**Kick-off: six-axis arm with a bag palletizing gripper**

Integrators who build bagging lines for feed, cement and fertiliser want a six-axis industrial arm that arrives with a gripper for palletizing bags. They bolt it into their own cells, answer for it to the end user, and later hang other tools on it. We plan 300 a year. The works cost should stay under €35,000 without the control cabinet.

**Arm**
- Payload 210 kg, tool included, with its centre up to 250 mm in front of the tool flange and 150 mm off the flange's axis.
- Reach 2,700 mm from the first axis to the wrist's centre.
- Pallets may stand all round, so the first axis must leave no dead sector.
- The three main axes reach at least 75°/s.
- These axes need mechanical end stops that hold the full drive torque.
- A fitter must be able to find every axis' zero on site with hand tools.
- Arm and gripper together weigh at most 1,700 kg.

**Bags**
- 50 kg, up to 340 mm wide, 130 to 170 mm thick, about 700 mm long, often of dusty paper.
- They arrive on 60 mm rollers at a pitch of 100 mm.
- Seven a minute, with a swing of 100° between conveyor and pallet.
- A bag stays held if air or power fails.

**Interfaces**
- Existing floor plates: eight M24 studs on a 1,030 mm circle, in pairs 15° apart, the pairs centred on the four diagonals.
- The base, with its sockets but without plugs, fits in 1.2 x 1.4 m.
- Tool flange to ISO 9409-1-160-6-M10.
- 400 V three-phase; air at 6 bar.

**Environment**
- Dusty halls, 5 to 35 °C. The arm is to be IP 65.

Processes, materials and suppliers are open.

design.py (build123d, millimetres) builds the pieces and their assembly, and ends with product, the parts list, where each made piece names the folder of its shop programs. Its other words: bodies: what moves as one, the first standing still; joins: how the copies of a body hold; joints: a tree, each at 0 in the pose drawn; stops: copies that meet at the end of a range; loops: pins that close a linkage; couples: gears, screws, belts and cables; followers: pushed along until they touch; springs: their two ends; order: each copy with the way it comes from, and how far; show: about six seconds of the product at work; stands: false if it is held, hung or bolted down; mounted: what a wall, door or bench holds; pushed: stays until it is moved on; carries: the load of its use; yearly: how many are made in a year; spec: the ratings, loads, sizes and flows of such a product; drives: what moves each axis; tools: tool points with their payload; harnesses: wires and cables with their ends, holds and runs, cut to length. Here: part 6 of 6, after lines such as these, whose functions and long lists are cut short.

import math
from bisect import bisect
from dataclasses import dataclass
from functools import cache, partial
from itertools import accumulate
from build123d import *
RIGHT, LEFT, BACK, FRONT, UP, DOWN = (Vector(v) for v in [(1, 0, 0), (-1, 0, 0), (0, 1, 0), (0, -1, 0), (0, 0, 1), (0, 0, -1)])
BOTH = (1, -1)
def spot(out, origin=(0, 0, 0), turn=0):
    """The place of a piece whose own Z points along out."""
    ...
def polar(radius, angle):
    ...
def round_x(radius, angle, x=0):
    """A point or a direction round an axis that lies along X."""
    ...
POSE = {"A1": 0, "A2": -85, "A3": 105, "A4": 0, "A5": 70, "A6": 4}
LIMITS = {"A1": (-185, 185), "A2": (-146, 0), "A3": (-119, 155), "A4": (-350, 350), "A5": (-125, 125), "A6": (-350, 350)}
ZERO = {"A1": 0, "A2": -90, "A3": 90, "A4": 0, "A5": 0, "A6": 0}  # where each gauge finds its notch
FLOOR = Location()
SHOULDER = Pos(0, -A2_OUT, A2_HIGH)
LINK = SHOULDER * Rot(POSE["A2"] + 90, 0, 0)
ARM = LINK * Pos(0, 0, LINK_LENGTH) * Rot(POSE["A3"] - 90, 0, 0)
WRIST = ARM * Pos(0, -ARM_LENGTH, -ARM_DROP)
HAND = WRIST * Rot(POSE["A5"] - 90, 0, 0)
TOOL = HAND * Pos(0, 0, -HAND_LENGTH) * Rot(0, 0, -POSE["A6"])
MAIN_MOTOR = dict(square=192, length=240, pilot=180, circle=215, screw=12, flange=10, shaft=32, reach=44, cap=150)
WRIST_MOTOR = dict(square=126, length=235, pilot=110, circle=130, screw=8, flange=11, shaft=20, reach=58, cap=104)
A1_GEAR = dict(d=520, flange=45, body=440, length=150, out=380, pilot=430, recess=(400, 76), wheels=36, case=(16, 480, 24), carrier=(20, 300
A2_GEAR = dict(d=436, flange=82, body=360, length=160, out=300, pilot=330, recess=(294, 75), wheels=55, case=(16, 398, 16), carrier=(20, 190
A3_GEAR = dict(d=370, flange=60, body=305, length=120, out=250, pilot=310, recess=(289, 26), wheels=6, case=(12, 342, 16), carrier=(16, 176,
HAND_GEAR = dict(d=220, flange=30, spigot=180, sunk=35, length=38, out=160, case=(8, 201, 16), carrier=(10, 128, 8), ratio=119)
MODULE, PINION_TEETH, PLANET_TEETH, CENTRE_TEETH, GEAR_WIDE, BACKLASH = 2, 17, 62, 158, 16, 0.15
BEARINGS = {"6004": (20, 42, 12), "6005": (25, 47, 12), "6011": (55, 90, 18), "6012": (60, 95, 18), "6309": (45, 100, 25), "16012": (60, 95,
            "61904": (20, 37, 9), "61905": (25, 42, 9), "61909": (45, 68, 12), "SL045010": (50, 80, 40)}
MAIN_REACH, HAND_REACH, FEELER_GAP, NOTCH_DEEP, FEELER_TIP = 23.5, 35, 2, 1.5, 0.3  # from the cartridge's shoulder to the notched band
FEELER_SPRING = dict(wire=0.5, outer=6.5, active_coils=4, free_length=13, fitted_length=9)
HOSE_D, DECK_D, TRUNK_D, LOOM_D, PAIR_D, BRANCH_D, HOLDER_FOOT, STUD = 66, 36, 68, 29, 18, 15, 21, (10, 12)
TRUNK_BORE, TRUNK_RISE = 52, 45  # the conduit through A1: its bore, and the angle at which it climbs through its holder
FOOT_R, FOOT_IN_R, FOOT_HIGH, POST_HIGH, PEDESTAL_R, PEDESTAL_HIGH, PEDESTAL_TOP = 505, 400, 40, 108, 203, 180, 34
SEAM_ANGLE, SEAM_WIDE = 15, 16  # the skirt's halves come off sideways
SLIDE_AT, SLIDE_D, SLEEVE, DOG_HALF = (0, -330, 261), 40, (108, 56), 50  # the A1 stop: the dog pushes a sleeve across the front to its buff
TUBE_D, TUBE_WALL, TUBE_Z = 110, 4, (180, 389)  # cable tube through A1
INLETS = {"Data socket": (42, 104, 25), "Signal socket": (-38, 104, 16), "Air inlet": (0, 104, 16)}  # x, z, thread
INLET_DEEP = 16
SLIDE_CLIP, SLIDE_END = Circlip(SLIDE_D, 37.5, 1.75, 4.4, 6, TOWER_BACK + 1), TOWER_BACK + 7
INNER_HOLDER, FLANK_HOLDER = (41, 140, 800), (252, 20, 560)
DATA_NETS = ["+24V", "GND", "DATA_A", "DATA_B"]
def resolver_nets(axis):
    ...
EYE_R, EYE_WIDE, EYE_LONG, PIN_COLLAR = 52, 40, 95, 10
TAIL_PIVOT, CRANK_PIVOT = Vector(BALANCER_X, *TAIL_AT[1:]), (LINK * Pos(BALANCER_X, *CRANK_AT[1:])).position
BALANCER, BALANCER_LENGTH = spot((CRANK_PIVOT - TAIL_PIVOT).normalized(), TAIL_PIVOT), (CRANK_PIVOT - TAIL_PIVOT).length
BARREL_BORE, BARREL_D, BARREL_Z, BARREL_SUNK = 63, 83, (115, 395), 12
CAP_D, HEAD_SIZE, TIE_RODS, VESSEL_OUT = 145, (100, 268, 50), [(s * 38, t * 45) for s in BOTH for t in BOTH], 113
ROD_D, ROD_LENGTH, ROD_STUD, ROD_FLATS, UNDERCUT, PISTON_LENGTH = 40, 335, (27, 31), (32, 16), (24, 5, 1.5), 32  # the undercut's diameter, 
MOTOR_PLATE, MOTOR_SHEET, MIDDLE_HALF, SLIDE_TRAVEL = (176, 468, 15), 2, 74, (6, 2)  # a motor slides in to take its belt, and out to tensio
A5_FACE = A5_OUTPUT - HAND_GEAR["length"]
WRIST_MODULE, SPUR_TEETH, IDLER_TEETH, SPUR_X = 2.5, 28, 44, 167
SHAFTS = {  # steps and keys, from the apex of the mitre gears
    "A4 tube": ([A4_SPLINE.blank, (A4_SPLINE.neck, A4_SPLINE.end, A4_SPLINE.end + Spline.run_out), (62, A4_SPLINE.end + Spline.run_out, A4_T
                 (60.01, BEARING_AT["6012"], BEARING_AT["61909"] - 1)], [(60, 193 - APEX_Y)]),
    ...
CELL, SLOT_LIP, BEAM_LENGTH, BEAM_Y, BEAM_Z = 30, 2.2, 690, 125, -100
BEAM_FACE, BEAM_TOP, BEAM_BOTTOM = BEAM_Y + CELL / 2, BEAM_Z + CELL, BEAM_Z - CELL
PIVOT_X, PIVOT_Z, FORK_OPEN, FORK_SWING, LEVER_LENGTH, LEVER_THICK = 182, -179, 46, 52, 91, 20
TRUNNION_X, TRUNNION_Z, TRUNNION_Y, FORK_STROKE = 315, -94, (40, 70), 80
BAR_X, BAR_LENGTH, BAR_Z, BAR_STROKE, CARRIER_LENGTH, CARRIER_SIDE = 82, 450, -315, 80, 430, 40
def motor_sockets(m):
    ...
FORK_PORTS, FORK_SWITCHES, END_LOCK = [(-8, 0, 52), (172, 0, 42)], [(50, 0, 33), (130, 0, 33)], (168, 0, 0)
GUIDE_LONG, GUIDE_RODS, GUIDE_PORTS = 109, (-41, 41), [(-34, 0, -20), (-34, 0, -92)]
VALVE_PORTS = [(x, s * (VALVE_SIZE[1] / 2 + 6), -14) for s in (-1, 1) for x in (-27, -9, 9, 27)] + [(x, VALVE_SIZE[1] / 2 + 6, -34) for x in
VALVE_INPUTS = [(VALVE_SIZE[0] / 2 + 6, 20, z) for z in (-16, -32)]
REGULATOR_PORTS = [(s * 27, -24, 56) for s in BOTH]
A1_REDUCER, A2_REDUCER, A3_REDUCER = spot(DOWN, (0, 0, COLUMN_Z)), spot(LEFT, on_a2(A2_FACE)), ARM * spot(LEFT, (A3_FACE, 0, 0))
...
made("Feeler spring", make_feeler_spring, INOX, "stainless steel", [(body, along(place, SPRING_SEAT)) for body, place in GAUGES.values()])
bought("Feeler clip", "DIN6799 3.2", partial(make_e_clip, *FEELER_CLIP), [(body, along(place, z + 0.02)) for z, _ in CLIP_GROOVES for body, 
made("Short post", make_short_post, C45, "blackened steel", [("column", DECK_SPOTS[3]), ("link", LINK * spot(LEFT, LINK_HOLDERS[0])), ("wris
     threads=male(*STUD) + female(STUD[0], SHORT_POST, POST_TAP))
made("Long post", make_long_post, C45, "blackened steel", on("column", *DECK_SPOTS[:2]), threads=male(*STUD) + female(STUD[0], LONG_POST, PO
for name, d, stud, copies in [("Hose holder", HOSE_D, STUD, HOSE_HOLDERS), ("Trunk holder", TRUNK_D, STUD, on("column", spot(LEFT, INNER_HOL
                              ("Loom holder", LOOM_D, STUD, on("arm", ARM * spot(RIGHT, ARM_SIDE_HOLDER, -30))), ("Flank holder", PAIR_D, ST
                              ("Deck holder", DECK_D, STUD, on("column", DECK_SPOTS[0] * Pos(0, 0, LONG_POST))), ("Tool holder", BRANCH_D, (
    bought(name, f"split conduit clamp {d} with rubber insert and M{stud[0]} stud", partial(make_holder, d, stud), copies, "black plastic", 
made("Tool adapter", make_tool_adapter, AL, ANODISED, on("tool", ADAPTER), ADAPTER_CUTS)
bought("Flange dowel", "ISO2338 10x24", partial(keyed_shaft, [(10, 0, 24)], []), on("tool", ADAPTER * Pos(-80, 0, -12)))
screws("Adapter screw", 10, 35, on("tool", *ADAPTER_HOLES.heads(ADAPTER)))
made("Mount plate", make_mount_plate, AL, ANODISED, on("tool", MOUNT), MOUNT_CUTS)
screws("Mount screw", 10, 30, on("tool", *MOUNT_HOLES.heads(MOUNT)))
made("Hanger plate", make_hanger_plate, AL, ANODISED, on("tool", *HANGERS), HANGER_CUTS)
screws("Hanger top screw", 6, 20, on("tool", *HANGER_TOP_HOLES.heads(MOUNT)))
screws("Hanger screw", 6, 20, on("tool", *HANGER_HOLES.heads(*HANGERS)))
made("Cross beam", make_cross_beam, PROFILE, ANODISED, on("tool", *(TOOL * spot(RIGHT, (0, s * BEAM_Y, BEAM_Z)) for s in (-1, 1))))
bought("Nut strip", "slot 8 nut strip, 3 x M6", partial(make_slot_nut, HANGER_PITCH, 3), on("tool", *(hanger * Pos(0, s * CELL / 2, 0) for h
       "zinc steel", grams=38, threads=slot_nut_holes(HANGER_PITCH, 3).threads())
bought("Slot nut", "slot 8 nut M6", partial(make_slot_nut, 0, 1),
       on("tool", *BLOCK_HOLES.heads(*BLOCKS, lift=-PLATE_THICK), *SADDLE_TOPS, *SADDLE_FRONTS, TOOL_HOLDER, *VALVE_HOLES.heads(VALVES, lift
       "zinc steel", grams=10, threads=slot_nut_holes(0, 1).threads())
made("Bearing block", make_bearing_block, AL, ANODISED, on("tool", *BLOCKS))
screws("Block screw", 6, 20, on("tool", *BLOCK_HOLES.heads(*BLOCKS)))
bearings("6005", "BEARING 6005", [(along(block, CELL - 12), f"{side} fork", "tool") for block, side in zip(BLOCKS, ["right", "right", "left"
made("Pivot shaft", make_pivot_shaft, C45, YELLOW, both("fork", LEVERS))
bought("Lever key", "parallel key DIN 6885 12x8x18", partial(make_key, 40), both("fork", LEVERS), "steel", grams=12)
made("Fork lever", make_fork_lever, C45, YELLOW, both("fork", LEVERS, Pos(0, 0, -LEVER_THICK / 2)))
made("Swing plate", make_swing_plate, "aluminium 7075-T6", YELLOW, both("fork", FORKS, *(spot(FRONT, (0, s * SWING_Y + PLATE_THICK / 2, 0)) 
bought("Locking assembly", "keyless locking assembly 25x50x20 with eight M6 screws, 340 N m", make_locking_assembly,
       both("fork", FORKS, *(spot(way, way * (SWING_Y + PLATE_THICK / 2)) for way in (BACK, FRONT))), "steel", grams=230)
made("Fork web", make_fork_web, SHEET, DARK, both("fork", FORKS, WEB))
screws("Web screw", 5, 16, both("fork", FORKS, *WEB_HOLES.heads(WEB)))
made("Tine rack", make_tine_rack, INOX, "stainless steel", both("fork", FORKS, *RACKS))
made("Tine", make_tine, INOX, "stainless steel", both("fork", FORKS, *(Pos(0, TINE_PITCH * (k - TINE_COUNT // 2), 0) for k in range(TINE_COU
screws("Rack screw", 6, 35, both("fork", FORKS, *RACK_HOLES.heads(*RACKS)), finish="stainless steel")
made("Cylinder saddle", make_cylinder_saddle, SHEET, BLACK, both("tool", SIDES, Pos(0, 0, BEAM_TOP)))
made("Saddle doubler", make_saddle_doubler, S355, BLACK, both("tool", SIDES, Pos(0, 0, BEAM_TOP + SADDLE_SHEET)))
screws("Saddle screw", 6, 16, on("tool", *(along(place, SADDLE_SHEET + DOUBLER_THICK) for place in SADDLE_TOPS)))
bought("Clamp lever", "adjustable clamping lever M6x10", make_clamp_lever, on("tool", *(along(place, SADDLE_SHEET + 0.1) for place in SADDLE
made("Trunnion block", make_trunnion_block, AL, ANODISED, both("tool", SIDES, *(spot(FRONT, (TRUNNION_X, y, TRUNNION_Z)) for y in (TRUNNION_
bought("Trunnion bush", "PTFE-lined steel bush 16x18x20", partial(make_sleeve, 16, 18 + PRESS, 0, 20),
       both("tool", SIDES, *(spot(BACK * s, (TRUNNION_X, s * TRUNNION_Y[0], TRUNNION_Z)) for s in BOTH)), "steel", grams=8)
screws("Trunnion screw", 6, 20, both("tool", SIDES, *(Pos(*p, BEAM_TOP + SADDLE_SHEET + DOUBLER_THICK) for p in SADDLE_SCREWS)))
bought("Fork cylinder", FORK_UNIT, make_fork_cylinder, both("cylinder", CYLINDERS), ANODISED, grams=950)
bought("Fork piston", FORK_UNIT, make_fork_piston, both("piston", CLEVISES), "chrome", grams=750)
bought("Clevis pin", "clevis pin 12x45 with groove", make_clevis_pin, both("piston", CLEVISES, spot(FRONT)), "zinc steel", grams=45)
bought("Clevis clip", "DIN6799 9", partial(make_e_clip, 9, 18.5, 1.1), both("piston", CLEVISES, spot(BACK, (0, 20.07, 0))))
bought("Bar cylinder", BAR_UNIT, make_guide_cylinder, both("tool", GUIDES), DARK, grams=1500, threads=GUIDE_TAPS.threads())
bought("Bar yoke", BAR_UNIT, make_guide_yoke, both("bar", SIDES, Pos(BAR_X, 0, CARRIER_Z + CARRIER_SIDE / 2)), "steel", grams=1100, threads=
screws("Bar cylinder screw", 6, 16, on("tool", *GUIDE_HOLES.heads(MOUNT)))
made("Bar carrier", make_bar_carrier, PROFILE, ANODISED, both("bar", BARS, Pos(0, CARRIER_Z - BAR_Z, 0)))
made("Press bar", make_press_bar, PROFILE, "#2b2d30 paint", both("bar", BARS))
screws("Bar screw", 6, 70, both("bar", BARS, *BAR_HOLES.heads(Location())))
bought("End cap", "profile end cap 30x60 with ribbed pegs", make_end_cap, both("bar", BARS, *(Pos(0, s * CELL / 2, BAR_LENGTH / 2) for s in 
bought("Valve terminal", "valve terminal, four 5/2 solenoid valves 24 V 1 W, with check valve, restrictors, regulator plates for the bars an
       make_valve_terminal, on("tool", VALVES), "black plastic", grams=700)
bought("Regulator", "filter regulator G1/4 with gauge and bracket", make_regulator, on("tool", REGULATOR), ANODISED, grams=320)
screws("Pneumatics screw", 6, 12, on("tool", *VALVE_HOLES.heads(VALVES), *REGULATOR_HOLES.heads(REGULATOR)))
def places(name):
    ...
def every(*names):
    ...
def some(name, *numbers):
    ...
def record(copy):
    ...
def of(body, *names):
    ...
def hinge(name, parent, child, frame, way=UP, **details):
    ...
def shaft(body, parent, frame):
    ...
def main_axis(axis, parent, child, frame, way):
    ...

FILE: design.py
def couple(follows, drive, ratio, follower, driver, **details):
    return {"follows": follows, "drive": drive, **({"ratio": ratio} if ratio else {}), "between": [follower, driver], **details}


FORK_DRAWN = TRUNNION_X - CLEVIS_X - (TRUNNION_X - PIVOT_X - FORK_STROKE / 2)
SLEEVE_TRAVEL, FEELER_TRAVEL = DOG_HALF + SLEEVE[1] / 2, FEELER_GAP + NOTCH_DEEP
JOINTS = [
    main_axis("A1", "base", "column", A1_REDUCER, UP), main_axis("A2", "column", "link", SHOULDER, RIGHT), main_axis("A3", "link", "arm", A3_REDUCER, DOWN),
    main_axis("A4", "arm", "wrist", A4_REDUCER, UP), main_axis("A5", "wrist", "hand", WRIST, RIGHT), main_axis("A6", "hand", "tool", A6_REDUCER, UP),
    shaft("A1 centre gear", "column", CENTRE_GEAR),
    hinge("A1 stop", "base", "A1 stop", STOP_ROD, type="slide", range=[-SLEEVE_TRAVEL, SLEEVE_TRAVEL]),
    *[hinge(f"{axis} feeler", body, f"{axis} feeler", place, DOWN, type="slide", range=[0, FEELER_TRAVEL], after={axis: ZERO[axis] - POSE[axis]}) for axis, (body, place) in GAUGES.items()],
    *[shaft(body, "link", place) for axis in CRANKS for body, place in COPIES[f"{axis} crank gear"]],
    *[shaft(f"{axis} rotor", body, MOTORS[axis]) for axis, body in MOTOR_BODIES.items() if axis != "A6"],
    # The A5 tube and the A6 rotor lie on A4's line, with bearings in both wrist and arm
    shaft("A4 shaft", "arm", along(APEX, 215)), shaft("A5 shaft", "wrist", along(APEX, 78)), shaft("A6 rotor", "wrist", along(APEX, 45)),
    shaft("A5 cross", "wrist", along(A5_CROSS, 120)), shaft("A5 idler", "wrist", along(IDLER, 175)), shaft("A5 input", "wrist", along(A5_INPUT, A5_FACE)),
    shaft("A6 cross", "wrist", along(A6_CROSS, 72)), shaft("A6 across", "hand", along(A6_ACROSS, 72)), shaft("A6 input", "hand", A6_REDUCER),
    shaft("balancer", "column", along(PINS[0], PIN_COLLAR + EYE_WIDE / 2)),
    hinge("balancer rod", "balancer", "balancer rod", BALANCER_HEAD, type="slide", range=[BARREL_Z[0] + PISTON_LENGTH - ROD_START, BARREL_Z[1] - ROD_START]),
    *[joint for side in SIDES for joint in (
        hinge(f"{side} fork", "tool", f"{side} fork", LEVERS[side], range=[-FORK_OPEN, FORK_SWING - FORK_OPEN]),
        shaft(f"{side} cylinder", "tool", CYLINDERS[side] * spot(FRONT)),
        hinge(f"{side} piston", f"{side} cylinder", f"{side} piston", CYLINDERS[side], LEFT, type="slide", range=[-FORK_DRAWN, FORK_STROKE - FORK_DRAWN]),
        hinge(f"{side} bar", "tool", f"{side} bar", along(GUIDES[side], -GUIDE_LONG), type="slide", range=[0, BAR_STROKE]))],
]
LOOPS = [{"between": [a, b], "at": list(frame.position), "axis": list(own(frame, way))}
         for a, b, frame, way in [("balancer rod", "link", Pos(CRANK_PIVOT), RIGHT), *((f"{side} piston", f"{side} fork", CLEVISES[side], FRONT) for side in SIDES)]]
# Each train follows its own axis alone: the turns that A4 adds to the A5 and A6 motors, and A5 to the A6 motor, are left to the controller
COUPLES = [
    couple("A1 centre gear", "A1", A1_GEAR["pins"], "A1 centre gear-1", "A1 reducer case-1", unit=True),
    couple("A1 rotor", "A1 centre gear", CENTRE_TEETH / PINION_TEETH, "Input pinion-1", "A1 centre gear-1"),
    *[couple(f"{axis} crank {k}", axis, ratio, f"{axis} crank gear-{k}", f"{axis} reducer {output}-1", unit=True)
      for axis, output, ratio in (("A2", "carrier", A2_GEAR["pins"]), ("A3", "case", -A3_GEAR["pins"])) for k in (1, 2, 3)],
    couple("A2 rotor", "A2 crank 1", PLANET_TEETH / PINION_TEETH + 1 / A2_GEAR["pins"], "Input pinion-2", "A2 crank gear-1"),
    couple("A3 rotor", "A3 crank 1", PLANET_TEETH / PINION_TEETH + 1 / A3_GEAR["pins"], "Elbow pinion-1", "A3 crank gear-1"),
    couple("A4 shaft", "A4", HAND_GEAR["ratio"], "A4 eccentric-1", "A4 reducer carrier-1", unit=True),
    couple("A4 rotor", "A4 shaft", None, "A4 motor pulley-1", "A4 pulley-1", belt="Motor belt-1"),
    couple("A5 input", "A5", HAND_GEAR["ratio"] + 1, "A5 eccentric-1", "A5 reducer case-1", unit=True),
    couple("A5 idler", "A5 input", -SPUR_TEETH / IDLER_TEETH, "Idler gear-1", "Spur gear-2"),
    couple("A5 cross", "A5 idler", -IDLER_TEETH / SPUR_TEETH, "Spur gear-1", "Idler gear-1"),
    couple("A5 shaft", "A5 cross", -1, "A5 driving mitre-1", "A5 driven mitre-1"),
    couple("A5 rotor", "A5 shaft", None, "A5 motor pulley-1", "A5 pulley-1", belt="Motor belt-2"),
    couple("A6 input", "A6", -HAND_GEAR["ratio"], "A6 eccentric-1", "A6 reducer carrier-1", unit=True),
    couple("A6 across", "A6 input", -1, "A6 mitre-3", "A6 mitre-4"),
    couple("A6 cross", "A6 across", None, "Cheek pulley-1", "Cheek pulley-2", belt="Cheek belt-1"),
    couple("A6 rotor", "A6 cross", -1, "A6 mitre-1", "A6 mitre-2"),
]
STOPS = [{"joint": joint, "at": at, "between": list(pair)} for joint, at, *pair in [
    *[(axis, limit - POSE[axis], buffer, stop) for axis, buffers, stop in [
        ("A2", some("Stop buffer", 1, 2), "Stop pin-1"), ("A3", some("Stop buffer", 3, 4), "Forearm-1"), ("A5", every("Wrist buffer"), "Tilt housing-1")]
      for limit, buffer in zip(LIMITS[axis], buffers)],
    *[("A1 stop", s * SLEEVE_TRAVEL, "Stop sleeve-1", cup) for s, cup in zip(BOTH, every("Crush cup"))],  # the dog takes it along over A1's last 16 degrees
    *[stop for k, (axis, pin) in enumerate(zip(GAUGES, every("Main feeler", "Wrist feeler")), 1) for stop in (
        (f"{axis} feeler", 0, f"Feeler clip-{k}", f"Gauge cartridge-{k}"), (f"{axis} feeler", FEELER_TRAVEL, pin, f"{axis} reducer {'case' if k < 4 else 'carrier'}-1"))],
    *[(f"{side} bar", at, f"Bar yoke-{k}", f"Bar cylinder-{k}") for k, side in enumerate(SIDES, 1) for at in (0, BAR_STROKE)]]]
SPRINGS = [{"copy": copy, "from": [body, list(place.position)], "to": [f"{axis} feeler", list(along(place, FEELER_SPRING["fitted_length"]).position)]}
           for axis, copy, (body, place) in zip(GAUGES, every("Feeler spring"), COPIES["Feeler spring"])]
# The A6 motor turns with A4 as well as with A5
DRIVES = [
    *[{"joint": axis, "by": [f"{kind} motor-{k}", f"{kind} rotor-{k}"], "rated": rated, "peak": peak, "speed": speed, "brake": True, **({"with": other} if other else {})}
      for axis, kind, k, rated, peak, speed, other in [
          ("A1", "Main", 1, 6000, 15000, 86, None), ("A2", "Main", 2, 7600, 19000, 84, None), ("A3", "Main", 3, 5000, 12500, 84, None),
          ("A4", "Wrist", 1, 1250, 3100, 100, None), ("A5", "Wrist", 2, 1250, 3100, 110, "A4"), ("A6", "Wrist", 3, 800, 2400, 184, "A5")]],
    *[drive for k, side in enumerate(SIDES, 1) for drive in (
        {"joint": f"{side} fork", "by": [f"Fork cylinder-{k}", f"Fork piston-{k}"], "rated": 80, "peak": 105, "speed": 130},
        {"joint": f"{side} bar", "by": [f"Bar cylinder-{k}", f"Bar yoke-{k}"], "rated": 120, "peak": 360, "speed": 330})],  # pressing, lifting
]

# Pinions and pulleys go on hot, so that no force passes through a motor's bearings
JOINS = [[a, b, "press"] for a, b in [
    ("Cable tube-1", "A1 reducer carrier-1"), ("Tube seal-1", "Column-1"), ("Pinion seal-1", "Forearm-1"), ("Hub seal-1", "A2 reducer case-1"), ("Flange dowel-1", "Tool flange-1"),
    ("Input pinion-1", "Main rotor-1"), ("Input pinion-2", "Main rotor-2"), ("Elbow pinion-1", "Main rotor-3"), ("A4 motor pulley-1", "Wrist rotor-1"), ("A5 motor pulley-1", "Wrist rotor-2"),
    *zip(every("Trunnion bush"), every("Trunnion block")), ("Balancer pin-1", "Column-1"), ("Balancer pin-2", "Link arm-1"), *[(pin, "Balancer cap-1") for pin in every("Cap dowel")],
    *zip(every("Bearing SL045010 outer"), every("Tail eye", "Balancer eye")), *zip(every("Bearing 6005 outer"), every("Bearing block")), *zip(every("End cap"), some("Press bar", 1, 1, 2, 2)),
    ("Bearing 6004 outer-7", "Idler gear-1"), ("Bearing 6004 outer-8", "Tilt housing-1"), ("Bearing 16012 outer-1", "Tilt housing-1"), ("V-ring-1", "Cable tube-1"),
    ("Stop pin-1", "Column-1"), ("Trunnion seal-1", "Tilt housing-1"), ("Neck seal-1", "Bearing spacer-1"), ("A6 shaft seal-1", "A5 quill-1"), *zip(every("Cartridge seal"), every("A6 cartridge")),
    *[(cap, "Forearm-1") for cap in every("Belt cap")], *[(buffer, "Stop rod-1") for buffer in every("Ring buffer")], *[(pin, "Wrist body-1") for pin in every("Centring bush", "A5 dowel")],
    *[(hub, "A5 tube-1") for hub in every("Bearing 61909 inner", "A5 pulley")], *[(hub, "A5 quill-1") for hub in every("Bearing 6309 inner", "Bearing 6011 inner", "A5 driving mitre")],
    *[(hub, spindle_copy) for spindle_copy in every(*(name for name in SHAFTS if name not in ("A5 tube", "A5 quill")), "Pivot shaft") for hub in of(
        record(spindle_copy)[0], *(f"Bearing {name} inner" for name in BEARINGS), "A4 pulley", "Cheek pulley", "A5 driven mitre", "A6 mitre", "Spur gear", "A5 eccentric", "A6 eccentric", "Fork lever")]]]
# A locking assembly slides in, and its own screws then spread it against shaft and plate
JOINS += [[lock, other, "press"] for lock, *others in zip(every("Locking assembly"), every("Swing plate"), some("Pivot shaft", 1, 1, 2, 2)) for other in others]
JOINS += [[tine, rack, "weld"] for side in SIDES for tine in of(f"{side} fork", "Tine") for rack in of(f"{side} fork", "Tine rack")]  # TIG
JOINS += [["Rating plate-1", "Link arm-1", "glue"], *([cup, buffer, "glue"] for cup, buffer in zip(every("Crush cup"), every("Ring buffer")))]


# ================================================================ Order of assembly
def put(copies, way=UP, travel=100, frame=None):
    """Steps that bring copies in from a direction of their own, or of the frame."""
    steps = {}
    for copy in every(copies) if isinstance(copies, str) else copies:
        steps.setdefault(tuple(round(v, 7) + 0 for v in own(frame or record(copy)[1], way)), []).append(copy)
    return [{"put": names, "from": list(direction), "travel": travel} for direction, names in steps.items()]


def edge_in(copies, travel, centre):
    """Steps for copies under an overhang: they come in sideways, toward the centre, and then go home."""
    steps = []
    for copy in copies:
        up, away = own(record(copy)[1]), record(copy)[1].position - centre.position
        steps.append({"put": [copy], "path": [list(up * travel), list((away - up * away.dot(up)).normalized() * 200)]})
    return steps


def group(name, first, *steps):
    return [{"group": name, "steps": [{"put": every(first) if isinstance(first, str) else first}, *sum(steps, [])]}]


def mount(name, frame, way=UP, travel=200):
    return put([f"@{name}"], way, travel, frame)


def motor_parts(axis):
    kind, k = ("Main", int(axis[1])) if axis < "A4" else ("Wrist", int(axis[1]) - 3)
    return [f"{kind} {part}-{k}" for part in ("motor", "rotor", "stator", "brake", "resolver")], some(f"{kind} motor screw", *range(4 * k - 3, 4 * k + 1))


def fit_motor(axis, wheel):
    parts, bolts = motor_parts(axis)
    return group(f"{axis} drive", parts, put([wheel], DOWN, 70, MOTORS[axis])) + mount(f"{axis} drive", MOTORS[axis], UP, 320) + put(bolts, UP, 260)


def fit_belt_motor(axis, k):
    """It comes in with its slide pushed inward, takes up the slack belt, and is levered outward."""
    parts, bolts = motor_parts(axis)
    clamping = range(4 * k - 3, 4 * k + 1)
    return (group(f"{axis} drive", parts, put(f"{axis} motor pulley", DOWN, 70, MOTORS[axis]), put(some("Motor slide", k), DOWN), put(bolts, UP, 260))
            + [{"put": [f"@{axis} drive"], "path": [list(own(SLIDES[axis], FRONT) * SLIDE_TRAVEL[0]), list(own(SLIDES[axis]) * 120)]}]
            + edge_in(some("Slide washer", *clamping) + some("Slide screw", *clamping), 50, SLIDES[axis]))


def reducer_parts(axis):
    return every(*(name for name in PIECES if PIECES[name].get("bought") == PIECES[f"{axis} reducer case"]["bought"]))


def sealed_reducer(axis):
    o_ring = every(f"{axis} O-ring") if axis < "A4" else some("Wrist O-ring", int(axis[1]) - 3)
    return group(f"{axis} reducer", reducer_parts(axis), put(o_ring + every("Hub seal") * (axis == "A2"), DOWN))


def bearing(name, k, way=UP, travel=100):
    return put([f"Bearing {name} inner-{k}", f"Bearing {name} outer-{k}"], way, travel)


def cross_drive(body, sleeve, first, mitre):
    return group(body, of(body, "A5 cross shaft", "A6 cross shaft"), bearing("6004", first, DOWN), sleeve, bearing("6004", first + 1),
                 put(of(body, "A5 mitre spacer", "A6 mitre spacer"), DOWN), put(of(body, "A5 cross shaft key", "A6 cross shaft key"), RIGHT), put([mitre], DOWN))


def fit_gauge(k, axis):
    body, place = f"{axis} feeler", GAUGES[axis][1]
    lower, upper = of(body, "Feeler clip")
    return (group(body, of(body, "Main feeler", "Wrist feeler"), put([upper], LEFT, 20))
            + group(f"{axis} gauge", some("Gauge cartridge", k), put(some("Feeler spring", k)), mount(body, place), put([lower], LEFT, 20)) + mount(f"{axis} gauge", place, UP, 40))


def gripper_side(side, k):
    fork, bar, pair = f"{side} fork", f"{side} bar", (2 * k - 1, 2 * k)
    blocks = [step for n in pair for step in group(f"bearing block {n}", some("Bearing block", n), bearing("6005", n))]
    rake = group(f"{side} rake", of(fork, "Tine rack"), put(of(fork, "Tine"), LEFT))
    pivot = group(f"{side} pivot", of(fork, "Pivot shaft"), put(of(fork, "Lever key"), RIGHT), put(of(fork, "Fork lever"), DOWN, 200), *(mount(f"bearing block {n}", BLOCKS[n - 1], DOWN) for n in pair))
    blocks += [step for n in pair for step in group(f"trunnion {n}", some("Trunnion block", n), put(some("Trunnion bush", n), DOWN))]
    drive = group(f"{side} fork drive", [f"Fork cylinder-{k}", f"Fork piston-{k}"], *(mount(f"trunnion {n}", record(f"Trunnion bush-{n}")[1]) for n in pair),
                  put(some("Cylinder saddle", k)), put(some("Saddle doubler", k)), put(some("Trunnion screw", *range(4 * k - 3, 4 * k + 1))))
    steps = [mount(f"{side} pivot", TOOL, DOWN), put(some("Block screw", *range(4 * k - 3, 4 * k + 1))), mount(f"{side} fork drive", TOOL), put(some("Clevis pin", k), UP, 55), put(some("Clevis clip", k), LEFT, 25),
             *(put([f"{name}-{n}"], way, 60, SIDES[side]) for name in ("Swing plate", "Locking assembly") for n, way in zip(pair, (BACK, FRONT))),
             put(of(fork, "Fork web"), UP, 30), put(of(fork, "Web screw"), UP, 30), mount(f"{side} rake", FORKS[side], DOWN), put(of(fork, "Rack screw"), UP, 50)]
    bars = put(of(bar, "Bar carrier"), FRONT) + put(of(bar, "Press bar"), FRONT) + put(of(bar, "Bar screw")) + put(of(bar, "End cap"))
    return blocks + rake + pivot + drive, sum(steps, []), bars


(RIGHT_GROUPS, RIGHT_STEPS, RIGHT_BAR), (LEFT_GROUPS, LEFT_STEPS, LEFT_BAR) = gripper_side("right", 1), gripper_side("left", 2)
A4_SCREWS = [{"put": [copy for copy in every("A4 case screw") if (record(copy)[1].position - A4_REDUCER.position).dot(own(ARM, way)) > 0],
              "path": [list(own(ARM, FRONT) * 50), list(own(ARM, way) * 150)]} for way in (UP, DOWN)]
ORDER = sum([
    [{"put": ["Base-1"]}], *(sealed_reducer(axis) for axis in LIMITS),
    mount("A1 reducer", FLOOR), put("A1 carrier screw", UP, 70), put("Cable tube", UP, 200), put("Skirt ring", UP, 400),
    group("column", "Column", put("Hose deck", DOWN), put("Deck screw"), put(["Balancer pin-1"]), put("Stop pin")),
    mount("column", FLOOR), put("A1 case screw", UP, 70), put("Stop dog", BACK), put("Dog screw", UP, 92),
    [{"put": [copy], "path": [list(UP * (TUBE_Z[1] + 1 - record(copy)[1].position.Z)), list(LEFT * 200)]} for copy in every("Tube seal", "V-ring")], fit_motor("A1", "Input pinion-1"),
    *(group(f"A1 buffer {k}", some("Crush cup", k), put(some("Ring buffer", k))) + mount(f"A1 buffer {k}", FLOOR, FRONT) for k in (1, 2)),
    put("Stop sleeve", FRONT, 200, FLOOR), put("Stop rod", UP, 2 * SLIDE_END), put("Stop rod clip", UP, 20),
    mount("A2 reducer", A2_REDUCER), put("A2 case screw"), fit_motor("A2", "Input pinion-2"),
    group("link arm", "Link arm", put(["Balancer pin-2"]), put("Stop buffer"), put("Rating plate")), mount("link arm", A2_CARRIER, UP, 110), put("A2 carrier screw", UP, 330),
    # The wrist, on a bench
    group("A6 input", "A6 input shaft", bearing("6004", 8, DOWN), put("A6 input spacer", DOWN), put("A6 input shaft key", RIGHT)),
    group("hand", "Tilt housing", put(of("hand", "Bell screw", "Screw plug")), bearing("16012", 1), put("Trunnion seal"), mount("A6 input", A6_INPUT), [{"put": ["A6 mitre-4"], "path": [list(own(HAND) * 30), list(own(HAND, RIGHT) * 200)]}],
          mount("A6 reducer", A6_REDUCER), put("A6 case screw"), mount("A5 reducer", A5_REDUCER), put("A5 case screw"), put("Carrier O-ring")),
    group("A6 shaft", "A6 shaft", bearing("61905", 1), put("A6 shaft clip")),
    group("quill", "A5 quill", bearing("6309", 1, DOWN), put("A5 quill key", RIGHT), put("A5 driving mitre", DOWN), mount("A6 shaft", APEX), put("Quill clip"), put("A6 shaft seal"),
          bearing("61904", 1, DOWN), put("Mitre shim", DOWN), put("A6 shaft key", RIGHT, 5), put(["A6 mitre-1"], DOWN)),
    *(group(f"cartridge {k}", some("A6 cartridge", k), put(some("Cartridge seal", k) + some("Cartridge O-ring", k), DOWN)) for k in (1, 2)),
    cross_drive("A5 cross", put("A5 cartridge", UP, 150), 1, "A5 driven mitre-1"),
    cross_drive("A6 cross", mount("cartridge 1", A6_CROSS), 3, "A6 mitre-2"), cross_drive("A6 across", mount("cartridge 2", A6_ACROSS), 5, "A6 mitre-3"),
    group("spacer", "Bearing spacer", put("Neck seal", DOWN), put("Spacer O-ring")),
    group("A5 input", "A5 input shaft", put("A5 input shaft key", RIGHT)), group("idler", "Idler gear", bearing("6004", 7)),
    # The hand slides in with its O-ring clear of the right cheek, and is then drawn against it
    group("wrist", "Wrist body", put("Wrist buffer"), [{"put": ["@hand"], "path": [list(own(WRIST, LEFT) * 1.5), list(own(WRIST, FRONT) * 300)]}],
          put("Centring bush"), put("A5 dowel"), put("A5 carrier screw"), mount("quill", APEX), mount("A5 cross", A5_CROSS), put("A5 cartridge screw"),
          mount("A6 cross", A6_CROSS), mount("A6 across", A6_ACROSS), put("A6 cartridge screw"), put("Cheek pulley"), put("Cheek belt"),
          [{"put": ["Tensioner-1"], "path": [list(own(WRIST, LEFT) * 0.1 + own(WRIST, DOWN) * 3.2), list(own(WRIST, LEFT) * 80)]}], put("Tensioner screw"), put("Belt cover"), put("Belt cover screw"),
          mount("A5 input", A5_INPUT), put("Spur gear"), put("Idler pin"), put("Idler screw"), mount("idler", IDLER), put("Idler clip"), put("Gear cover"), put("Gear cover screw"),
          mount("spacer", APEX), bearing("6011", 1), mount("A4 reducer", APEX), put("A4 carrier screw"), put("Tool flange"), put("Flange screw")),
    # The forearm
    group("A5 tube", "A5 tube", bearing("61909", 1)),
    group("drive tubes", "A4 tube", put("A4 tube clip"), bearing("6012", 1), put("A4 tube key", RIGHT, 10), put("Tube retainer"), put("A4 pulley"),
          mount("A5 tube", APEX, UP, 1000), put("Pulley clip"), put("A5 tube key", RIGHT, 10), put("A5 pulley")),
    group("forearm", "Forearm", put("Pinion seal"), mount("drive tubes", APEX, UP, 1000), put("Tube retainer screw"), put(["Motor belt-1"]), put(["Motor belt-2"]),
          mount("wrist", APEX, DOWN, 100), A4_SCREWS, put("A6 tube", UP, 1000),
          put("Motor sheet"), put("Motor plate"), put("Motor plate screw"), mount("A3 reducer", A3_REDUCER), put("A3 case screw")),
    mount("forearm", A3_CARRIER, DOWN), put("A3 carrier screw", UP, 250), fit_motor("A3", "Elbow pinion-1"), fit_belt_motor("A4", 1), fit_belt_motor("A5", 2), put("Belt cap", UP, 20),
    *(put(copies, UP, 260) for copies in motor_parts("A6")),
    # The counterbalance
    group("barrel", "Balancer barrel", put(["Barrel O-ring-1"], DOWN), put(["Barrel O-ring-2"])),
    group("piston", "Balancer piston", put("Piston seal"), [{"put": every("Guide ring"), "in_place": "opened"}]),
    group("piston rod", "Balancer rod", put("Rod O-ring", DOWN), mount("piston", BALANCER, DOWN)),
    *(group(f"eye {k}", name, bearing("SL045010", k)) for k, name in enumerate(("Tail eye", "Balancer eye"), 1)),
    group("counterbalance", "Balancer cap", put("Cap dowel"), mount("eye 1", BALANCER, DOWN), put("Cap screw"),
          mount("barrel", BALANCER), mount("piston rod", BALANCER, UP, 320), put("Balancer head", UP, 200), put("Rod gland", UP, 150),
          put("Rod gland screw"), put("Tie rod", UP, 370), put("Tie rod nut"), mount("eye 2", BALANCER), edge_in(every("Accumulator"), 30, BALANCER), put(every("Oil plug", "Safety valve", "Head plug", "Pressure gauge")), put("Breather", UP, 15)),
    mount("counterbalance", PINS[0], UP, 300), put("Pin retainer"), put("Pin bolt", UP, 170), [{"put": ["Balancer guard-1"], "path": [list(FRONT * 6), list(LEFT * 300)]}], put("Guard screw", UP, 20),
    # Electrics
    put("Converter box"), put("Box screw"), put("Cable gland"), put("Converter board"), put("Board screw"),
    *(fit_gauge(k, axis) for k, axis in enumerate(GAUGES, 1)), put(some("Screw plug", 1, 2, 3, 4), UP, 12),
    put("Short post"), put("Long post"), put("Hose holder", UP, 20), [{"put": every("Trunk holder"), "path": [list(LEFT * 20), list(UP * 250)]}], put("Deck holder", UP, 20),
    put(every("Loom holder", "Flank holder"), UP, 20), put("Branch holder", UP, 20),
    group("connector box", "Connector box", put(every(*INLETS, "Motor socket", "Cable entry")), put("Socket screw")),
    mount("connector box", FLOOR), put("Connector box screw", UP, 150), put("Earth washer", UP, 150), put("Earth screw", UP, 150),
    # The gripper
    RIGHT_GROUPS, LEFT_GROUPS,
    group("frame", "Cross beam", put(every("Nut strip", "Slot nut"), RIGHT, 700, TOOL), put("Hanger plate"), put("Hanger screw"), RIGHT_STEPS, LEFT_STEPS, put("Saddle screw"), put("Clamp lever"),
          put("Valve terminal", DOWN), put("Regulator", FRONT), put("Pneumatics screw")),
    group("mount", "Mount plate", *(put([f"Bar cylinder-{k}", f"Bar yoke-{k}"], DOWN) for k in (1, 2)), put("Bar cylinder screw"), mount("frame", TOOL, DOWN, 400), put("Hanger top screw"), put("Tool holder")),
    put("Flange dowel"), put("Tool adapter"), put("Adapter screw"), mount("mount", TOOL, DOWN), put("Mount screw"), RIGHT_BAR, LEFT_BAR,
    put("Converter lid"), put("Lid screw"), put("Connector lid"), put("Connector lid screw"),
    # The skirt's rear half goes on from the side, and is slid round on its ring
    [{"put": ["Skirt-2"], "turn": {"at": [0, 0, 0], "axis": list(UP), "angle": 90}, "from": list(LEFT.rotate(Axis.Z, SEAM_ANGLE)), "travel": 700}],
    put(["Skirt-1"], BACK, 700), edge_in(every("Skirt screw", "Rear skirt screw"), 60, FLOOR),
], [])

# ================================================================ Wiring
# The cabinet holds the main switch and the fuses of every rail; each motor's case and the base's earth screw are on PE
# 400 V, from six drives in the cabinet: motor socket to each motor, 14 A (A1 to A3) and 5 A (A4 to A6) rms over a cycle; 22 A and 8 A at rated torque, 2.5 times that at peak
# Each motor has one sheathed, screened 600 V cable all the way, its screen clamped all round in the motor socket and in the M23 plug's shell
# 24 V brakes, 1 A each, from the cabinet's brake outputs: two cores of each motor cable; the stop buttons on cabinet and pendant cut drives and brakes
# 24 V 0.3 A and RS-485: data socket to the converter board, which makes 12 V 0.3 A for the six resolvers' amplifiers, 5 V for its converters and 3.3 V for logic and thermistors
# 24 V 0.2 A: signal socket to the four valves and four end switches of the gripper; air at 6 bar: air inlet to regulator, valves and cylinders
HOSE_BORES = {4: 2.5, 6: 4, 8: 5.5}


def point(frame, *at):
    return list((frame * Pos(*at)).position)


def points(frame, *many):
    return [point(frame, at) for at in many]


def terminal(copy, by, at, out, **ways):
    frame = record(copy)[1]
    return {"on": copy, "by": by, "at": point(frame, at), "out": list(own(frame, out)), **{word: list(own(frame, way)) for word, way in ways.items()}}


def inlet(name, by):
    return {**terminal(f"{name}-1", by, (0, 0, -INLET_DEEP), DOWN), "on": "Connector box-1", "drawn": f"{name}-1", "fitted_in_place": True}


def clamps(name, d):
    return {copy: {"by": copy, "at": point(place, 0, 0, d / 2 + HOLDER_FOOT), "along": list(own(place, RIGHT))} for copy, place in zip(every(name), places(name))}


def breakout(frame, at, way):
    return {"at": point(frame, at), "along": list(own(frame, Vector(way).normalized()))}


def behind(holder, d, distance):
    """A breakout in line with a holder."""
    return breakout(record(holder)[1], (distance, 0, d / 2 + HOLDER_FOOT), RIGHT)


def motor_plugs(axis, way):
    motor = MAIN_MOTOR if axis < "A4" else WRIST_MOTOR
    return {f"{axis} {kind}": {**terminal(motor_parts(axis)[0][0], f"M23 {poles}", mouth, RIGHT, exit=way), "keyed": "coded insert and length"}
            for (kind, poles), mouth in zip([("power", 6), ("resolver", 8)], motor_sockets(motor))}


def cable(kind, d, start, end, nets, amps, first=1, colours=("white", "brown", "green", "yellow", "grey", "pink", "blue", "red", "black", "violet")):
    return {"kind": kind, "d": d, "from": start, "to": end, "cores": [[net, str(first + k), str(1 + k), colour, amp] for k, (net, colour, amp) in enumerate(zip(nets, colours, amps))]}


def motor_cables(k):
    """The M23 power insert has 1 U, 2 V, its earth contact in place 3, 4 and 5 the brake, and 6 W."""
    axis, (size, d, amps) = f"A{k}", (4, 12.5, 14) if k < 4 else (1.5, 9.5, 5)
    nets = [f"{axis} U", f"{axis} V", "PE", f"{axis} brake+", f"{axis} brake-", f"{axis} W"]
    colours = ["black", "brown", "green-yellow", "white 0.5 mm2", "blue 0.5 mm2", "grey"]
    return [cable(f"6x{size} screened robot cable 600 V", d, "motors", f"{axis} power", nets, [amps, amps, 0, 1, 1, amps], 6 * k - 5, colours),
            cable("8x0.14 screened robot cable", 5.4, f"J{k}", f"{axis} resolver", resolver_nets(k), [0.04] * 8)]


def hose(d, start, end):
    return {"kind": f"black PU hose {d}x{HOSE_BORES[d]}", "d": d, "from": start, "to": end}


SOCKETS = ["J7", *(f"J{k}" for k in range(1, 7))]  # in the order of the glands
TOOL_NETS = ["tool 24V", "tool 0V", *(f"{side} {part} valve" for part in ("fork", "bar") for side in SIDES), *(f"{side} fork {state}" for side in SIDES for state in ("open", "shut"))]
MOTOR_BRANCHES = {"A1": ("tail", 295, 290), "A2": ("Flank holder-1", 320, 290), "A3": ("rear", 450, 250), "A4": ("rear", 230, 240), "A5": ("rear", 375, 340), "A6": ("rear", 250, 235)}
TRUNK_BEND, TRUNK_LOW = 220, 40  # the conduit's radius under the pedestal, and the height of its middle there
TRUNK_ARCH = INNER_HOLDER[1] / (1 - math.sin(math.radians(TRUNK_RISE)))  # its radius from the axis to the holder
TRUNK_WAY = [[0, FOOT_IN_R, 60], *points(Pos(0, TRUNK_BEND, TRUNK_LOW + TRUNK_BEND), *(round_x(TRUNK_BEND, a) for a in range(270, 179, -15))),
             *points(Pos(0, TRUNK_ARCH, INNER_HOLDER[2] - polar(TRUNK_ARCH, TRUNK_RISE)[0]), *(round_x(TRUNK_ARCH, a, -12) for a in range(180, 90 + TRUNK_RISE, -15)))]
CABLE_SET = {
    "name": "Cable set", "after": "End cap-4",
    "ends": {
        "motors": {**inlet("Motor socket", "heavy-duty"), "amps": 40}, "data": inlet("Data socket", "M23 6"), "signals": inlet("Signal socket", "M12 12"),
        "air": terminal("Air inlet-1", "fitting", (0, 0, -INLET_DEEP), DOWN), "earth": terminal("Earth screw-1", "ring M8", (0, 0, 0), FRONT, row=UP),
        **{ref: {"board": "Converter board-1", "ref": ref, "fitted_in_place": True, "keyed": "each behind its own gland"} for ref in SOCKETS},
        **motor_plugs("A1", DOWN), **motor_plugs("A2", RIGHT), **motor_plugs("A3", RIGHT), **motor_plugs("A4", DOWN), **motor_plugs("A5", DOWN), **motor_plugs("A6", DOWN),
        "valves": terminal("Valve terminal-1", "M12 12", VALVE_PORTS[8], BACK), "regulator": terminal("Regulator-1", "fitting", REGULATOR_PORTS[1], UP)},
    "holds": {
        **clamps("Trunk holder", TRUNK_D), **clamps("Deck holder", DECK_D), **clamps("Loom holder", LOOM_D), **clamps("Flank holder", PAIR_D),
        **clamps("Hose holder", HOSE_D), **clamps("Branch holder", BRANCH_D), **clamps("Tool holder", BRANCH_D),
        **{copy: {"by": copy, "at": point(place, 0, 0, 10), "along": list(own(place))} for copy, place in zip(every("Cable gland"), GLANDS)},
        "Cable entry-1": {"by": "Cable entry-1", **breakout(CABLE_ENTRY, (0, 0, 9), UP)},
        "box": breakout(CABLE_ENTRY, (0, 0, -20), UP), "tail": behind("Deck holder-1", DECK_D, -50), "foot": behind("Hose holder-1", HOSE_D, -75),
        "elbow": behind("Hose holder-6", HOSE_D, 60), "rear": behind("Loom holder-1", LOOM_D, 50), "converter": breakout(FLOOR, (262, 316, 520), (1, 0, -2))},
    "runs": [
        *([end, length, "box"] for end, length in [("motors", 140), ("data", 165), ("signals", 160), ("air", 155), ("earth", 125)]), ["box", 29, "Cable entry-1"],
        # Through A1 the cables lie loose in a conduit that leaves them room to twist. They are torsion cables for 360 degrees a metre
        {"via": ["Cable entry-1", 1225, *TRUNK_WAY, "Trunk holder-1"], "cover": f"conduit {TRUNK_BORE}"},
        {"via": ["Trunk holder-1", 590, [-12, 205, 835], [-8, 280, 810], [0, 315, 730], [0, 310, 600], [10, 325, 490], "tail", 50, "Deck holder-1", 325, [290, 360, 462], "foot", 75, "Hose holder-1"], "cover": "ties"},
        {"via": ["Hose holder-1", 325, "Hose holder-2", 730, [365, -320, 380], [190, -485, 392], "Hose holder-3", 980, [-224, -520, 375], [-350, -515, 340], *points(LINK, (-495, -90, -365), (-545, -20, -220)),
                 "Hose holder-4", 756, "Hose holder-5", 1080, point(LINK, -551, -20, 1180), [-470, -640, 2060], [-250, -770, 2085], "Hose holder-6"], "cover": "navy conduit 50"},
        ["Hose holder-6", 60, "elbow"],
        {"via": ["elbow", 590, *points(ARM, (180, -170, 185), (170, 10, 165)), "Loom holder-1", 50, "rear"], "cover": "braid"},
        *([ref, 55, gland, length, "converter"] for ref, gland, length in zip(SOCKETS, every("Cable gland"), (165, 150, 135, 125, 125, 135, 150))),
        ["converter", 150, "foot"], ["foot", 265, "Flank holder-1"],
        *([start, length, f"{axis} {kind}"] for axis, (start, *lengths) in MOTOR_BRANCHES.items() for kind, length in zip(("power", "resolver"), lengths)),
        {"via": ["elbow", 700, *points(ARM, (130, -330, 165), (70, -385, 120), (-80, -345, 85), (-145, -345, 10)), "Branch holder-1",  # then a loop for each axis of the wrist
                 1100, *points(WRIST, (-170, 560, -90), (-200, 620, -340), (-175, 490, -410), (-160, 410, -170)), "Branch holder-2",
                 680, *points(WRIST, (-165, 245, 40), (-195, 170, 35), (-205, 50, -25), (-205, -65, -95), (-160, -85, -155)), "Branch holder-3",
                 1120, *points(TOOL, (-150, 250, 95), (-130, 457, 80), (60, 497, 60), (30, 260, 20)), "Tool holder-1"], "cover": "braid"},
        ["Tool holder-1", 215, *points(TOOL, (10, 215, -140), (0, 265, -160)), "valves"],
        ["Tool holder-1", 590, *points(TOOL, (50, 200, -138), (130, 190, -110), (150, 150, -58), (152, 0, -50), (155, -125, 0)), "regulator"]],
    "wires": [["PE", "motors.37", "earth.1", "6 mm2 flex green-yellow"]],
    "cables": [*(one for k in range(1, 7) for one in motor_cables(k)), cable("4x0.25 screened robot cable", 5.4, "data", "J7", DATA_NETS, [0.3, 0.3, 0.05, 0.05]),
               cable("10x0.14 screened robot cable", 6, "signals", "valves", TOOL_NETS, [0.2] * 10), hose(8, "air", "regulator")]}


def air_line(name, d, start, end, *way):
    return {"name": name, "ends": {"in": start, "out": end}, "runs": [["in", *way, "out"]], "cables": [hose(d, "in", "out")]}


def valve_port(k):
    return terminal("Valve terminal-1", "fitting", VALVE_PORTS[k], BACK if VALVE_PORTS[k][1] > 0 else FRONT)

def fork_lines(side, k, s, ports, cap_way, *cap_run):
    """Two hoses to the elbow fittings of a fork's cylinder, and the leads of its end switches."""
    cylinder, states = f"Fork cylinder-{k}", ("open", "shut")
    return {
        "name": f"Lines of the {side} fork",
        "ends": {"valve a": valve_port(ports[0]), "valve b": valve_port(ports[1]),
                 **{name: terminal(cylinder, "fitting", Vector(port) + way * 6 + DOWN * 5, way) for name, port, way in zip(("rod end", "cap end"), FORK_PORTS, (BACK * s, cap_way))},
                 **{f"{state} switch": terminal(cylinder, "lead", at, (UP + BACK * 2 * s).normalized()) for state, at in zip(states, FORK_SWITCHES)},
                 **{f"{state} input": {**terminal("Valve terminal-1", "M8 3", (s * x, y, z), RIGHT * s), "keyed": "labelled"} for state, (x, y, z) in zip(states, VALVE_INPUTS)}},
        "holds": {"fan": breakout(TOOL, (s * 170, 185, -125), (s, 0, 0)), "tie": {"tie": "Cross beam-2", **breakout(TOOL, (s * 305, BEAM_FACE + 6, BEAM_Z), RIGHT)}},
        "runs": [["valve a", 185, "fan"], ["valve b", 165, "fan"], ["open input", 108, "fan"], ["shut input", 113, "fan"], {"via": ["fan", 146, "tie"], "cover": "ties"},
                 ["tie", 240, *points(TOOL, (s * 370, 125, -70), (s * 325, 55, -52)), "rod end"], ["tie", *cap_run, "cap end"],
                 ["tie", 205, *points(TOOL, (s * 355, 150, -75), (s * 365, 100, -40)), "open switch"], ["tie", 255, point(TOOL, s * 435, 105, -55), "shut switch"]],
        "cables": [hose(6, "valve a", "rod end"), hose(6, "valve b", "cap end"),
                   *(cable("2x0.14 cable", 2.8, f"{state} input", f"{state} switch", ["tool 24V", f"{side} fork {state}"], [0.01, 0.01]) for state in states)]}


def bar_lines(side, k, s, ports):
    return [air_line(f"Hose to {job} the {side} bar", 4, valve_port(port), terminal(f"Bar cylinder-{k}", "fitting", at, LEFT), length, point(TOOL, s * x, 30, z))
            for job, port, at, (length, x, z) in zip(("lower", "lift"), ports, GUIDE_PORTS, [(145, 12, -95), (110, 22, -138)])]


HARNESSES = [
    CABLE_SET,
    air_line("Valve supply", 8, terminal("Regulator-1", "fitting", REGULATOR_PORTS[0], UP), valve_port(9), 660, *points(TOOL, (205, -115, -5), (175, 60, -45), (150, 190, -60), (85, 255, -140), (28, 215, -164))),
    fork_lines("right", 1, 1, (6, 7), LEFT, 280, *points(TOOL, (355, 148, -90), (392, 110, -70), (420, 20, -52))),
    fork_lines("left", 2, -1, (5, 4), RIGHT, 460, *points(TOOL, (-420, 100, -45), (-510, 30, 15), (-560, 0, -15))),
    *bar_lines("right", 1, 1, (2, 3)), *bar_lines("left", 2, -1, (1, 0))]

CLOSED, OPEN = {f"{side} fork": -FORK_OPEN for side in SIDES}, {f"{side} fork": 0 for side in SIDES}
BODIES = {body: of(body, *PIECES) for body in ["base", *(joint["moves"] for joint in JOINTS)]}


def bars(lift):
    return {f"{side} bar": lift for side in SIDES}


product = {
    "name": "Six-axis palletizing robot, 210 kg, with bag gripper",
    "yearly": 300,
    "pieces": PIECES,
    "bodies": BODIES,
    "joins": JOINS,
    "joints": JOINTS,
    "loops": LOOPS,
    "couples": COUPLES,
    "followers": [{"joint": "A1 stop", "between": ["Stop sleeve-1", "Stop dog-1"], "pushed": True}],
    "stops": STOPS,
    "springs": SPRINGS,
    "drives": DRIVES,
    "tools": [{"on": "Tool flange-1", "at": list(TOOL.position), "payload_kg": 210}],
    "harnesses": HARNESSES,
    "order": ORDER,
    "show": [
        {"move": {"A1": -45, "A2": 22, "A3": -2, "A5": -20, "A6": 45, **bars(BAR_STROKE)}, "seconds": 1.1},
        {"move": CLOSED, "seconds": 0.4},
        {"move": bars(25), "seconds": 0.3},
        {"move": {"A1": 0, "A2": 8, "A3": -22, "A5": 14, "A6": 0}, "seconds": 0.9},
        {"move": {"A1": 55, "A2": 38, "A3": -34, "A5": -4, "A6": 35}, "seconds": 1.1},
        {"move": {**OPEN, **bars(0)}, "seconds": 0.4},
        {"move": {"A1": 25, "A2": 5, "A3": -25, "A4": 40, "A5": -10, "A6": -20}, "seconds": 1.1},
        {"move": {axis: 0 for axis in LIMITS}, "seconds": 0.9},
    ],
    "carries": [{"on": every("Tine"), "newtons": 490}],  # a bag of 50 kg
    "stands": False,
    "mounted": ["Base-1"],  # on eight M24 anchor studs and two locating pins
    # IP 65 rests on non-setting sealant, which isn't drawn, under covers, lid, box screws and motor flanges
    "spec": {"grams": 1267000 + 44000, "volts": 400, "ip": 65, "mates": [["Tool flange-1", "PCD 160"], ["Base-1", "M24"]],
             "flows": [{"of": "oil", "bar": 300, "in": point(BALANCER_HEAD, 0, s * VESSEL_OUT, 26), "out": point(BALANCER_HEAD, 0, s * 26, -10), "bore": 5} for s in BOTH]},
}
